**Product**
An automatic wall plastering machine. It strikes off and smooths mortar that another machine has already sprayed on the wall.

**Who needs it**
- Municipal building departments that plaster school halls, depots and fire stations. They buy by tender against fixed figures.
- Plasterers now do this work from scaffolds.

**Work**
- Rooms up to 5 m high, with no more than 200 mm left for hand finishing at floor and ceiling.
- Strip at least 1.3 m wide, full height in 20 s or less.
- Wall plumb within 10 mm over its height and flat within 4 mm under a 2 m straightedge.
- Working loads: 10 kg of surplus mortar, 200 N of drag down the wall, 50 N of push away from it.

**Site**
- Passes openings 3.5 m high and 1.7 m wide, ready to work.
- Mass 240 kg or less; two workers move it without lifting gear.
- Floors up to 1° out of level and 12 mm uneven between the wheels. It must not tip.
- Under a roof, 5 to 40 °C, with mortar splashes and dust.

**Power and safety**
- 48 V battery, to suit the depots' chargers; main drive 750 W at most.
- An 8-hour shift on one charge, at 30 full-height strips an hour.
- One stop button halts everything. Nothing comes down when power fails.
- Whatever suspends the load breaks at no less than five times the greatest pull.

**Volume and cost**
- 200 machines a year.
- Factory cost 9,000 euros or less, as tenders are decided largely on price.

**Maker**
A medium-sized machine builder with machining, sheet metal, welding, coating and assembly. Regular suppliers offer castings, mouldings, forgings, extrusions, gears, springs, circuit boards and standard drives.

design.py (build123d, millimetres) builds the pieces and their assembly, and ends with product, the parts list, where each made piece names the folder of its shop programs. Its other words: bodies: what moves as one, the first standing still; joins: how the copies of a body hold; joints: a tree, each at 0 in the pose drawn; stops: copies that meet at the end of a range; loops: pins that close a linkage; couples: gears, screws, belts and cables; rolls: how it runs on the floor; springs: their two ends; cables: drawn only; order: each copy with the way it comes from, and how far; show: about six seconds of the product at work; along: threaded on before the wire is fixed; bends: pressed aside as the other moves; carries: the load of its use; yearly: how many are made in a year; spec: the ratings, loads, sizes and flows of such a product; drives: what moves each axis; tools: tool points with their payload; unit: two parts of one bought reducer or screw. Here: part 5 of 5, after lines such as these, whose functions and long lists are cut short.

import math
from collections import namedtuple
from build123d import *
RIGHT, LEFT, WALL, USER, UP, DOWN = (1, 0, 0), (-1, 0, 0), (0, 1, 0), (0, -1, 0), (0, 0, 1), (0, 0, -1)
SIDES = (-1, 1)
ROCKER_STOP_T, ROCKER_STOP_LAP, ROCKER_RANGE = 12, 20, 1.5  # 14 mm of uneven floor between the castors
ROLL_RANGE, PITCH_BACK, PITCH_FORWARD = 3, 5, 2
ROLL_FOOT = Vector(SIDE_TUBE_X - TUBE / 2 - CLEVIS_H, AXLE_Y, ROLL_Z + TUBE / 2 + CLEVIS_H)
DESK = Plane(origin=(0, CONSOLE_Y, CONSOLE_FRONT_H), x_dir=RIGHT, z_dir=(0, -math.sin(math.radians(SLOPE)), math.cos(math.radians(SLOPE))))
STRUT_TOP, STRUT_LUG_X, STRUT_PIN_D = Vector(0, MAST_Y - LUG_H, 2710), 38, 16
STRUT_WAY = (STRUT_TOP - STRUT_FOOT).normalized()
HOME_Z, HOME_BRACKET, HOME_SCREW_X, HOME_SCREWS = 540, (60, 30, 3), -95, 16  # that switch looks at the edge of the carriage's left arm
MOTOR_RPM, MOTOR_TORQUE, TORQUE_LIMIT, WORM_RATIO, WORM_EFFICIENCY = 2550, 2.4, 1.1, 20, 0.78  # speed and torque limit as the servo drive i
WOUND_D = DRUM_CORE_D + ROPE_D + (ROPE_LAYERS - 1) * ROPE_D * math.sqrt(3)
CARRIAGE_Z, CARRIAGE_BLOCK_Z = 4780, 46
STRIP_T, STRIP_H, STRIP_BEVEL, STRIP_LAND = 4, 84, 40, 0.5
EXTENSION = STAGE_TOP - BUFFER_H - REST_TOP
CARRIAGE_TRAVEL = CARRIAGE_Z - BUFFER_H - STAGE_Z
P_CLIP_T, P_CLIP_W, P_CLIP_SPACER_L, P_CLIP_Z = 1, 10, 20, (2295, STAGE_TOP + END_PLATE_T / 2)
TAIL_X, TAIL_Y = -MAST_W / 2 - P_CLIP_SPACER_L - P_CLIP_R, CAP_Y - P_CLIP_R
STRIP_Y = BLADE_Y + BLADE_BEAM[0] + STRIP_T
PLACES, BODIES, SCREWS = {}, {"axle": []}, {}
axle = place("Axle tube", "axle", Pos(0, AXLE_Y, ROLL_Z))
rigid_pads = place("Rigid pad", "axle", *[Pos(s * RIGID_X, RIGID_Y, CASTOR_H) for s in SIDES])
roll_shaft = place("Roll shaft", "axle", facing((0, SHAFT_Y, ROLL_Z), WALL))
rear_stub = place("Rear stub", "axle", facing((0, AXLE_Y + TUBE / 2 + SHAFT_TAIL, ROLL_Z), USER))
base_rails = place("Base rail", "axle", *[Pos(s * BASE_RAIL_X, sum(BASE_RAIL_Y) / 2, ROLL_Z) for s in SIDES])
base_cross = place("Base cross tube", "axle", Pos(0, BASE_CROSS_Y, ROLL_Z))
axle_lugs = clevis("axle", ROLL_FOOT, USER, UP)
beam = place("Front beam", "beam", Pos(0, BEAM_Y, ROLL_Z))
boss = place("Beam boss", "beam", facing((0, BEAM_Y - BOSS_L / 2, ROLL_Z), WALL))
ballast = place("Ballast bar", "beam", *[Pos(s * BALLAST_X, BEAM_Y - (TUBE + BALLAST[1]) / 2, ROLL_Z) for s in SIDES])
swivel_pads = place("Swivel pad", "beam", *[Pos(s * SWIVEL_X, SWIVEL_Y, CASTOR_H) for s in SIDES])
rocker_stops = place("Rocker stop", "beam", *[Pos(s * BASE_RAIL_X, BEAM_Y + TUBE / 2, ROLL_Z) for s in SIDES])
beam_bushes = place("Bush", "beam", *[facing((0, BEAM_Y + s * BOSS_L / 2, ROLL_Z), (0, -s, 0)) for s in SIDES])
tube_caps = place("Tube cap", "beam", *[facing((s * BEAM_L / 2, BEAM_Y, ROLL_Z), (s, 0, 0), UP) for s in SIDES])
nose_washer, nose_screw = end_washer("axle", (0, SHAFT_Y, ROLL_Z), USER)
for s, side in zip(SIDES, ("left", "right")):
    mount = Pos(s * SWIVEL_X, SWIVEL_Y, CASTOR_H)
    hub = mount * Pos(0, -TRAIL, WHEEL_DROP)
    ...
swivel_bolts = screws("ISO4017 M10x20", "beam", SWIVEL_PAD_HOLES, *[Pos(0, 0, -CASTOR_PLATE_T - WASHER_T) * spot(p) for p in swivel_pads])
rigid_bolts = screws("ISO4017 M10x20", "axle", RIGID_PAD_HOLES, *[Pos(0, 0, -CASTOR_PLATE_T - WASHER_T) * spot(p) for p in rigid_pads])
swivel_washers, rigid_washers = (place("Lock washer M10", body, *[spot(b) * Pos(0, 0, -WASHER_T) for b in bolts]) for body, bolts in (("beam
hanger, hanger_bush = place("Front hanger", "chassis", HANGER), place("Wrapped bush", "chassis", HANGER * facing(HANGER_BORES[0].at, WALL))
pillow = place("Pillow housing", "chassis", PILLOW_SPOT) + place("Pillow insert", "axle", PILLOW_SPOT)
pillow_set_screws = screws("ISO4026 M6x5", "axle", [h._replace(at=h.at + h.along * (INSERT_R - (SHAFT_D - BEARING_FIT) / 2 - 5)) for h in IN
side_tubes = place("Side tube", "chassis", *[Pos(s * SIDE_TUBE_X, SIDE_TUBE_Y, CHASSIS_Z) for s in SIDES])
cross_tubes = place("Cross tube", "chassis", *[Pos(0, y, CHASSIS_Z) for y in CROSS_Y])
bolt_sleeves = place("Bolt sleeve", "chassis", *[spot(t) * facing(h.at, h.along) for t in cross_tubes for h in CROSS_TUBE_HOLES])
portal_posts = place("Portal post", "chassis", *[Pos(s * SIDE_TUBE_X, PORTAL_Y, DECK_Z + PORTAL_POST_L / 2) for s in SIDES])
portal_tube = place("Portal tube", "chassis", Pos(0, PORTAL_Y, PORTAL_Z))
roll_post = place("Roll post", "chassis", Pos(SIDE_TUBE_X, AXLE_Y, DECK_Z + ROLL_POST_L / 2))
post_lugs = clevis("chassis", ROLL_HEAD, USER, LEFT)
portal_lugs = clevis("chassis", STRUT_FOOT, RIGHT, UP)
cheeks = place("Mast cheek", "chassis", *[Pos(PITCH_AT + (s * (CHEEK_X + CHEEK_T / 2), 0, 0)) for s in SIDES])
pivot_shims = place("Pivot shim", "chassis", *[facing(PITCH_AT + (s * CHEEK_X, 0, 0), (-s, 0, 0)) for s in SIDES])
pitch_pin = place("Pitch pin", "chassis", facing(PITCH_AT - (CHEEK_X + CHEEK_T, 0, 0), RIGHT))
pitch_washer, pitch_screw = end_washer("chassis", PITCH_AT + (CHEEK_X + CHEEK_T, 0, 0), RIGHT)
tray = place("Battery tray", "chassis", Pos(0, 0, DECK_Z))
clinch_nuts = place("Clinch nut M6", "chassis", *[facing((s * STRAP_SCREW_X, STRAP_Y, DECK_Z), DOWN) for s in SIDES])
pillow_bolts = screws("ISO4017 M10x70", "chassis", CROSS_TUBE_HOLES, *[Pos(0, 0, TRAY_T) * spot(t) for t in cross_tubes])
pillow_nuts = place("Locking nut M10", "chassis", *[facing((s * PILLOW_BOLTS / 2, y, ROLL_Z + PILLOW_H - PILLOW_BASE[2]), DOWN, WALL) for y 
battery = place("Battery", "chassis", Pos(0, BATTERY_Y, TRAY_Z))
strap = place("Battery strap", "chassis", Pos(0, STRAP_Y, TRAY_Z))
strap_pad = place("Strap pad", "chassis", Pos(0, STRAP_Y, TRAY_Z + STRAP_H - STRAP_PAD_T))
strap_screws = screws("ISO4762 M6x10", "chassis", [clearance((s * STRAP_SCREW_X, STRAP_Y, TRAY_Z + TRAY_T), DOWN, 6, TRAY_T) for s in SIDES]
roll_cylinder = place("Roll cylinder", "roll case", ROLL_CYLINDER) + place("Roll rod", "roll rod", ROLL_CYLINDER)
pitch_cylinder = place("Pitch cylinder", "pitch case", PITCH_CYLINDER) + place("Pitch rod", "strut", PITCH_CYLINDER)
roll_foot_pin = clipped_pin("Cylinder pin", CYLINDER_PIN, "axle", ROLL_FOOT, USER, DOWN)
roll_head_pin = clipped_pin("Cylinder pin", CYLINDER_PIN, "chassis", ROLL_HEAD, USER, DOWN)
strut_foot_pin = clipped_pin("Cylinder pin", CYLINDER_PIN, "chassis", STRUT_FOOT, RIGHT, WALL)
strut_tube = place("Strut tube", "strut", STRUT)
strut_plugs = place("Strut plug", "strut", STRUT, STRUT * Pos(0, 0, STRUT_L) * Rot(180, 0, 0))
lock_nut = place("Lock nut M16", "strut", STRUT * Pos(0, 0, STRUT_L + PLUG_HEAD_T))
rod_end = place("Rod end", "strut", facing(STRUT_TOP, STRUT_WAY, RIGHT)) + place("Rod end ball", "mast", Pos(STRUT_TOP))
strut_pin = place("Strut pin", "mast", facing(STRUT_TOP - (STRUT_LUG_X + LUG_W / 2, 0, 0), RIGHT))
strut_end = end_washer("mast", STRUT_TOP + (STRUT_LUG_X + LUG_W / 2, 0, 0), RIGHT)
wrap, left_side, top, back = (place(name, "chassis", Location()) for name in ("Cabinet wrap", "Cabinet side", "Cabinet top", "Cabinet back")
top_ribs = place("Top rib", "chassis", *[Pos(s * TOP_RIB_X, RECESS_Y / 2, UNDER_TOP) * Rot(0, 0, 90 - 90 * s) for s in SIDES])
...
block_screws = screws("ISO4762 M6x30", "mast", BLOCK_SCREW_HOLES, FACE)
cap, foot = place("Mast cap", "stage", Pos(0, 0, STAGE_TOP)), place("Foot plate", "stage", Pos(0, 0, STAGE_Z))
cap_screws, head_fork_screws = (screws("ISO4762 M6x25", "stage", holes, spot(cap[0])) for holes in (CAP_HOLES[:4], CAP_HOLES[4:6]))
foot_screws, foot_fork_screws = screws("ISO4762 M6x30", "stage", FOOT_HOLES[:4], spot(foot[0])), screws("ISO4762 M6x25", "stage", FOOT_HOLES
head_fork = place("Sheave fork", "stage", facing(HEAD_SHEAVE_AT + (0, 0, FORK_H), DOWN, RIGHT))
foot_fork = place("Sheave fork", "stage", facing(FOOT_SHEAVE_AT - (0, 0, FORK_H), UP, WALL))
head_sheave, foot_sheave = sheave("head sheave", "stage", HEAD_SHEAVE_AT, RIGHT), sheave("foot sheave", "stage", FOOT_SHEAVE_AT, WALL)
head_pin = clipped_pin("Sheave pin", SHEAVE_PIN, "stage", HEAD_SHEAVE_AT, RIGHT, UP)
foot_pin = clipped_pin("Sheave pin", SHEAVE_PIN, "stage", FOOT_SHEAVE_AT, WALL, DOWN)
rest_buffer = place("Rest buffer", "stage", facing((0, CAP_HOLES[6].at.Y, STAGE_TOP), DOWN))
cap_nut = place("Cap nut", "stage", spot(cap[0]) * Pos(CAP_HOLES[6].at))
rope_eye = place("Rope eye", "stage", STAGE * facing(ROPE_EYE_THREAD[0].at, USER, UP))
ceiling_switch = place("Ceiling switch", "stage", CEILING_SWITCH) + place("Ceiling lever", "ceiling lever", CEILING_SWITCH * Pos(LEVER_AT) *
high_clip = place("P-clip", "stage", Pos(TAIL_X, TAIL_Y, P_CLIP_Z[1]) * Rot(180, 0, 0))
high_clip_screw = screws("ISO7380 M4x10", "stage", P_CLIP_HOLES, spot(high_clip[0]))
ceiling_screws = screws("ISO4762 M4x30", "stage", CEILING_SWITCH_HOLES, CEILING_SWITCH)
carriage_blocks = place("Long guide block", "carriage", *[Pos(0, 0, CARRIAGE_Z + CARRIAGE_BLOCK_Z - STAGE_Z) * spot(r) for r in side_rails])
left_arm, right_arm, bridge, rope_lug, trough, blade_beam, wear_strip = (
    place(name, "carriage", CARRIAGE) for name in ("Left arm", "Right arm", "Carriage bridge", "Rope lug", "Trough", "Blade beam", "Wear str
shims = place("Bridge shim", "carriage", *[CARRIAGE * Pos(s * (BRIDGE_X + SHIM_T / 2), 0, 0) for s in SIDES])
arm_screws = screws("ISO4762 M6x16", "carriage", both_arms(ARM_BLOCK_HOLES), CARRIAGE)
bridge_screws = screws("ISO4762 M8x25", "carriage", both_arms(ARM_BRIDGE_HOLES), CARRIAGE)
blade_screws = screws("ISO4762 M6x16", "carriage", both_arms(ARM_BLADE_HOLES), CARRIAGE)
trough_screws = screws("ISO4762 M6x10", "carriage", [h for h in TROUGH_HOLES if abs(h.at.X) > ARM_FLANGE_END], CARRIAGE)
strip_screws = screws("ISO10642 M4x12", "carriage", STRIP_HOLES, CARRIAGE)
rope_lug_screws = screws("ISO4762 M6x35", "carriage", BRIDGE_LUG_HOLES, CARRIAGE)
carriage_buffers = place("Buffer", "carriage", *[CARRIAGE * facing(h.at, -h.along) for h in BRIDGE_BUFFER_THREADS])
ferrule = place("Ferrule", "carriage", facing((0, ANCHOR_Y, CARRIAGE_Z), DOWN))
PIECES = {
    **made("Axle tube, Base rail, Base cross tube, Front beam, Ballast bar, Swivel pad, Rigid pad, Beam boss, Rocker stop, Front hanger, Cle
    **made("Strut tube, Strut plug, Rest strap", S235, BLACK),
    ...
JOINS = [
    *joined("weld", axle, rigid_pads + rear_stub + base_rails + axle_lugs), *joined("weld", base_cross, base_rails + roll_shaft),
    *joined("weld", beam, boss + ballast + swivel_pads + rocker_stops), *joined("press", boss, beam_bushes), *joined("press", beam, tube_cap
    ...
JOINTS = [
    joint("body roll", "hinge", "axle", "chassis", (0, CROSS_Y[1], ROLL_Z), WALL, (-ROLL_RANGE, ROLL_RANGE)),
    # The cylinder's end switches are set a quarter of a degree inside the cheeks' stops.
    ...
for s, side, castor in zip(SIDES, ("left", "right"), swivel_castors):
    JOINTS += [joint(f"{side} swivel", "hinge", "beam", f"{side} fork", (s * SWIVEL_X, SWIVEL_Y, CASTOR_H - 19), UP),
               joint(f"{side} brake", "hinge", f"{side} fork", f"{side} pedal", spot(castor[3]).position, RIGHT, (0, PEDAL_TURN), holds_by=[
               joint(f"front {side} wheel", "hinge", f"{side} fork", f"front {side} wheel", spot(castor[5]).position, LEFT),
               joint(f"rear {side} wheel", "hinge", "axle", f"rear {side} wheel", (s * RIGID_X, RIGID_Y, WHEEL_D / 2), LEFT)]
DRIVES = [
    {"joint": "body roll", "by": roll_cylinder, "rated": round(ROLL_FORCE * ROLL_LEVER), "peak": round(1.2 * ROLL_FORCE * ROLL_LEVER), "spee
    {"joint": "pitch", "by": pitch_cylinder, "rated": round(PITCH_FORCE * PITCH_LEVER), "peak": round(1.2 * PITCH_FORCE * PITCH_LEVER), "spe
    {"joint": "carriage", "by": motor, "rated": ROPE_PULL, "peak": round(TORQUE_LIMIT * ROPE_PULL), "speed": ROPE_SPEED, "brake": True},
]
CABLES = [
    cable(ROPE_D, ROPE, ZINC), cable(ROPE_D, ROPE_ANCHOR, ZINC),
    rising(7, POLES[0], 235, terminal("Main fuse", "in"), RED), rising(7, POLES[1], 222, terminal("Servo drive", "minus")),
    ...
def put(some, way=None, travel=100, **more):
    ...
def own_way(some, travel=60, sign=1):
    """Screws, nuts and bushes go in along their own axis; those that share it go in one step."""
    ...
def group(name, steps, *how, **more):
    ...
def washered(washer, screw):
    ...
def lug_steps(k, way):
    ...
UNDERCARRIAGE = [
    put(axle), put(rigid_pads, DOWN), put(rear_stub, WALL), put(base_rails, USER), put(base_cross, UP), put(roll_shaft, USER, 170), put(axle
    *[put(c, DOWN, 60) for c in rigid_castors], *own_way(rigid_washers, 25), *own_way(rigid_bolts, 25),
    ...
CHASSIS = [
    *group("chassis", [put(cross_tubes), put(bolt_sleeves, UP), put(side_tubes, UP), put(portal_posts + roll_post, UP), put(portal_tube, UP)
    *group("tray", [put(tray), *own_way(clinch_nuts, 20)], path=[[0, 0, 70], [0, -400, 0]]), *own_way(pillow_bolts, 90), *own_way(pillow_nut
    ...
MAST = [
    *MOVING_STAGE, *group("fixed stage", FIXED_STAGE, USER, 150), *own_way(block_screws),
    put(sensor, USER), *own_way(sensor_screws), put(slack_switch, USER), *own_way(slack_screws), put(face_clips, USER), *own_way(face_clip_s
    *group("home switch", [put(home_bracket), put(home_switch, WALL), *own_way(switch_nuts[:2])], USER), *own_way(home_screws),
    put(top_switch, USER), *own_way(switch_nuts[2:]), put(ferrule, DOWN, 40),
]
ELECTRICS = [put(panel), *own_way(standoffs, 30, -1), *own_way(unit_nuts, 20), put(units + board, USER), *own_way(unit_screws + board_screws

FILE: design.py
CABINET = [
    put(wrap), put(left_side, LEFT), put(tabs, WALL, 520), put(angles, UP, 450), put(jambs, DOWN, 700), put(lintel, UP, 250), put(step_covers, WALL, 200), put(back, WALL, 250), put(top_ribs, UP), put(top, UP),
    *group("console", [put(hood), put(hood_cheeks[:1], LEFT), put(hood_cheeks[1:], RIGHT), put(well_sides, DOWN, 200), put(well_front, DOWN, 200), put(hood_backs, WALL)], UP),
    put(door, USER, 60), *[put(h, USER, 60) for h in hinges], put(gasket, DOWN, 700), put(gaiter, WALL, 120),
    put(latch, USER), put(latch_bracket, path=[[0, 30, 0], [0, 0, -450]]), *own_way(latch_screw, 30), put(cam, path=[[0, 30, 0], [0, 0, -450]]), *own_way(cam_washer, 30), *own_way(cam_screw, 30),
    *[put(h, USER) for h in handles], *own_way(handle_screws, 30),
    put(screen + buttons, DESK.z_dir), put(button_nuts, path=[list(DESK.z_dir * -36), [0, 0, -1000]]),
    put(grommet, UP, 20), put(socket_box, UP), *own_way(glands), *own_way(box_screws + gland_nuts, 30),
    *own_way(studs, 60, -1), *own_way(stud_spacers, 40), *group("electrics", ELECTRICS, path=[[0, -20, 0], [0, 0, -850]]), put(stud_nuts, path=[[0, -120, 0], [0, 0, -850]]),
]
ORDER = [
    *UNDERCARRIAGE, *CHASSIS, *group("mast", MAST, WALL, 300), put(pivot_shims, UP, 150), *own_way(pitch_pin, 260, -1), *washered(pitch_washer, pitch_screw),
    *group("cabinet", CABINET, path=[[0, 0, 720], [0, -750, 0]]), *own_way(cabinet_screws, 70),
    *group("strut", [put(strut_tube), *own_way(strut_plugs, 60, -1)], path=[list(STRUT_WAY * 172), [-400, 0, 0]]), put(lock_nut, STRUT_WAY, 60), put(rod_end, STRUT_WAY, 60),
    *lug_steps(2, LEFT), *lug_steps(3, RIGHT), *own_way(strut_pin, 140, -1), *washered(*strut_end), *own_way(lug_screws[4:]), put(motor, DOWN), *own_way(motor_screws, 250), put(motor_plug, UP),
    put(clip_spacer, LEFT), *group("coiled lead", [put(coil), put(low_clip, DOWN, 30), put(high_clip, UP, 30)], USER), *own_way(low_clip_screw + high_clip_screw),
    *group("blade", [put(blade_beam), put(wear_strip, WALL), *own_way(strip_screws), put(trough, USER), *own_way(trough_screws, 30)], UP, 200), *own_way(blade_screws, 30),
]

product = {
    "name": "Wall plastering robot",
    "yearly": 200,
    "pieces": PIECES,
    "bodies": BODIES,
    "joins": JOINS,
    "joints": JOINTS,
    "drives": DRIVES,
    "tools": [{"on": "Wear strip-1", "at": [0, STRIP_Y, CARRIAGE_Z + STRIP_H], "payload_kg": 10}],
    "stops": [{"joint": "extension", "at": 0, "between": foot + stage_buffer}, {"joint": "extension", "at": -EXTENSION, "between": rest_buffer + rest_strap},
              {"joint": "carriage", "at": 0, "between": carriage_buffers[2:3] + cap}, {"joint": "carriage", "at": -CARRIAGE_TRAVEL, "between": carriage_buffers[:1] + foot},
              *[{"joint": "rocker", "at": -s * ROCKER_RANGE, "between": [stop, rail]} for s, stop, rail in zip(SIDES, rocker_stops, base_rails)],
              *[{"joint": "pitch", "at": end, "between": fixed_plate + cheeks[:1]} for end in (-PITCH_BACK, PITCH_FORWARD)]],
    "loops": [{"between": ["roll rod", "axle"], "at": list(ROLL_FOOT), "axis": list(WALL)}, {"between": ["strut", "mast"], "at": list(STRUT_TOP), "axis": list(RIGHT)}],
    "couples": [{"follows": "rotor", "drive": "drum", "ratio": WORM_RATIO, "between": ["Worm-1", "Worm wheel-1"], "unit": True},
                *[{"follows": "drum", "drive": slide, "ratio": 360 / (math.pi * WOUND_D), "cable": True} for slide in ("extension", "carriage")]],
    "rolls": {"along": list(WALL), "wheels": [[f"{end} {side} wheel", f"{kind} tyre-{k + 1}"] for end, kind in (("front", "Swivel"), ("rear", "Rigid")) for k, side in enumerate(("left", "right"))]},
    "springs": [{"copy": coil[0], "from": ["mast", [TAIL_X, TAIL_Y, P_CLIP_Z[0]]], "to": ["stage", [TAIL_X, TAIL_Y, P_CLIP_Z[1]]]}],
    "bends": [gaiter + strut_tube],
    "cables": CABLES,
    "order": ORDER,
    # The mast stands over the rear wheels: towards the wall the machine tips on a slope of 4.5 degrees with the mast out, of 9 with it down,
    # and of 12 with it drawn back. On a level floor it stands through the whole pitch, with payload and drag. It is moved with the mast down
    # and back, and lifts only once the mast is plumb. Drawn back, the blade halts at the home switch, above the pitch axis, until the machine is off the wall.
    "show": [{"move": {"pitch": -3, "extension": -EXTENSION}, "seconds": 1.0}, {"move": {"carriage": HOME_Z - CARRIAGE_Z + EXTENSION}, "seconds": 0.9},
             {"move": {"roll": -300, "body roll": 2}, "seconds": 0.6}, {"move": {"carriage": -CARRIAGE_TRAVEL, "pitch": 0, "body roll": 0}, "seconds": 0.6}, {"move": {"roll": 0}, "seconds": 0.6},
             {"move": {"carriage": 0}, "seconds": 1.4, "steady": True}, {"move": {"extension": 0}, "seconds": 1.6, "steady": True}],
    "carries": [{"on": trough, "newtons": 100}],
    "spec": {"grams": 226000, "volts": 48, "watts": 750, "run_hours": 8,
             "loads": [{"on": wear_strip[0], "newtons": newtons, "way": list(way), "at": [0, STRIP_Y, CARRIAGE_Z + STRIP_H]} for newtons, way in ((200, DOWN), (50, USER))]},
}
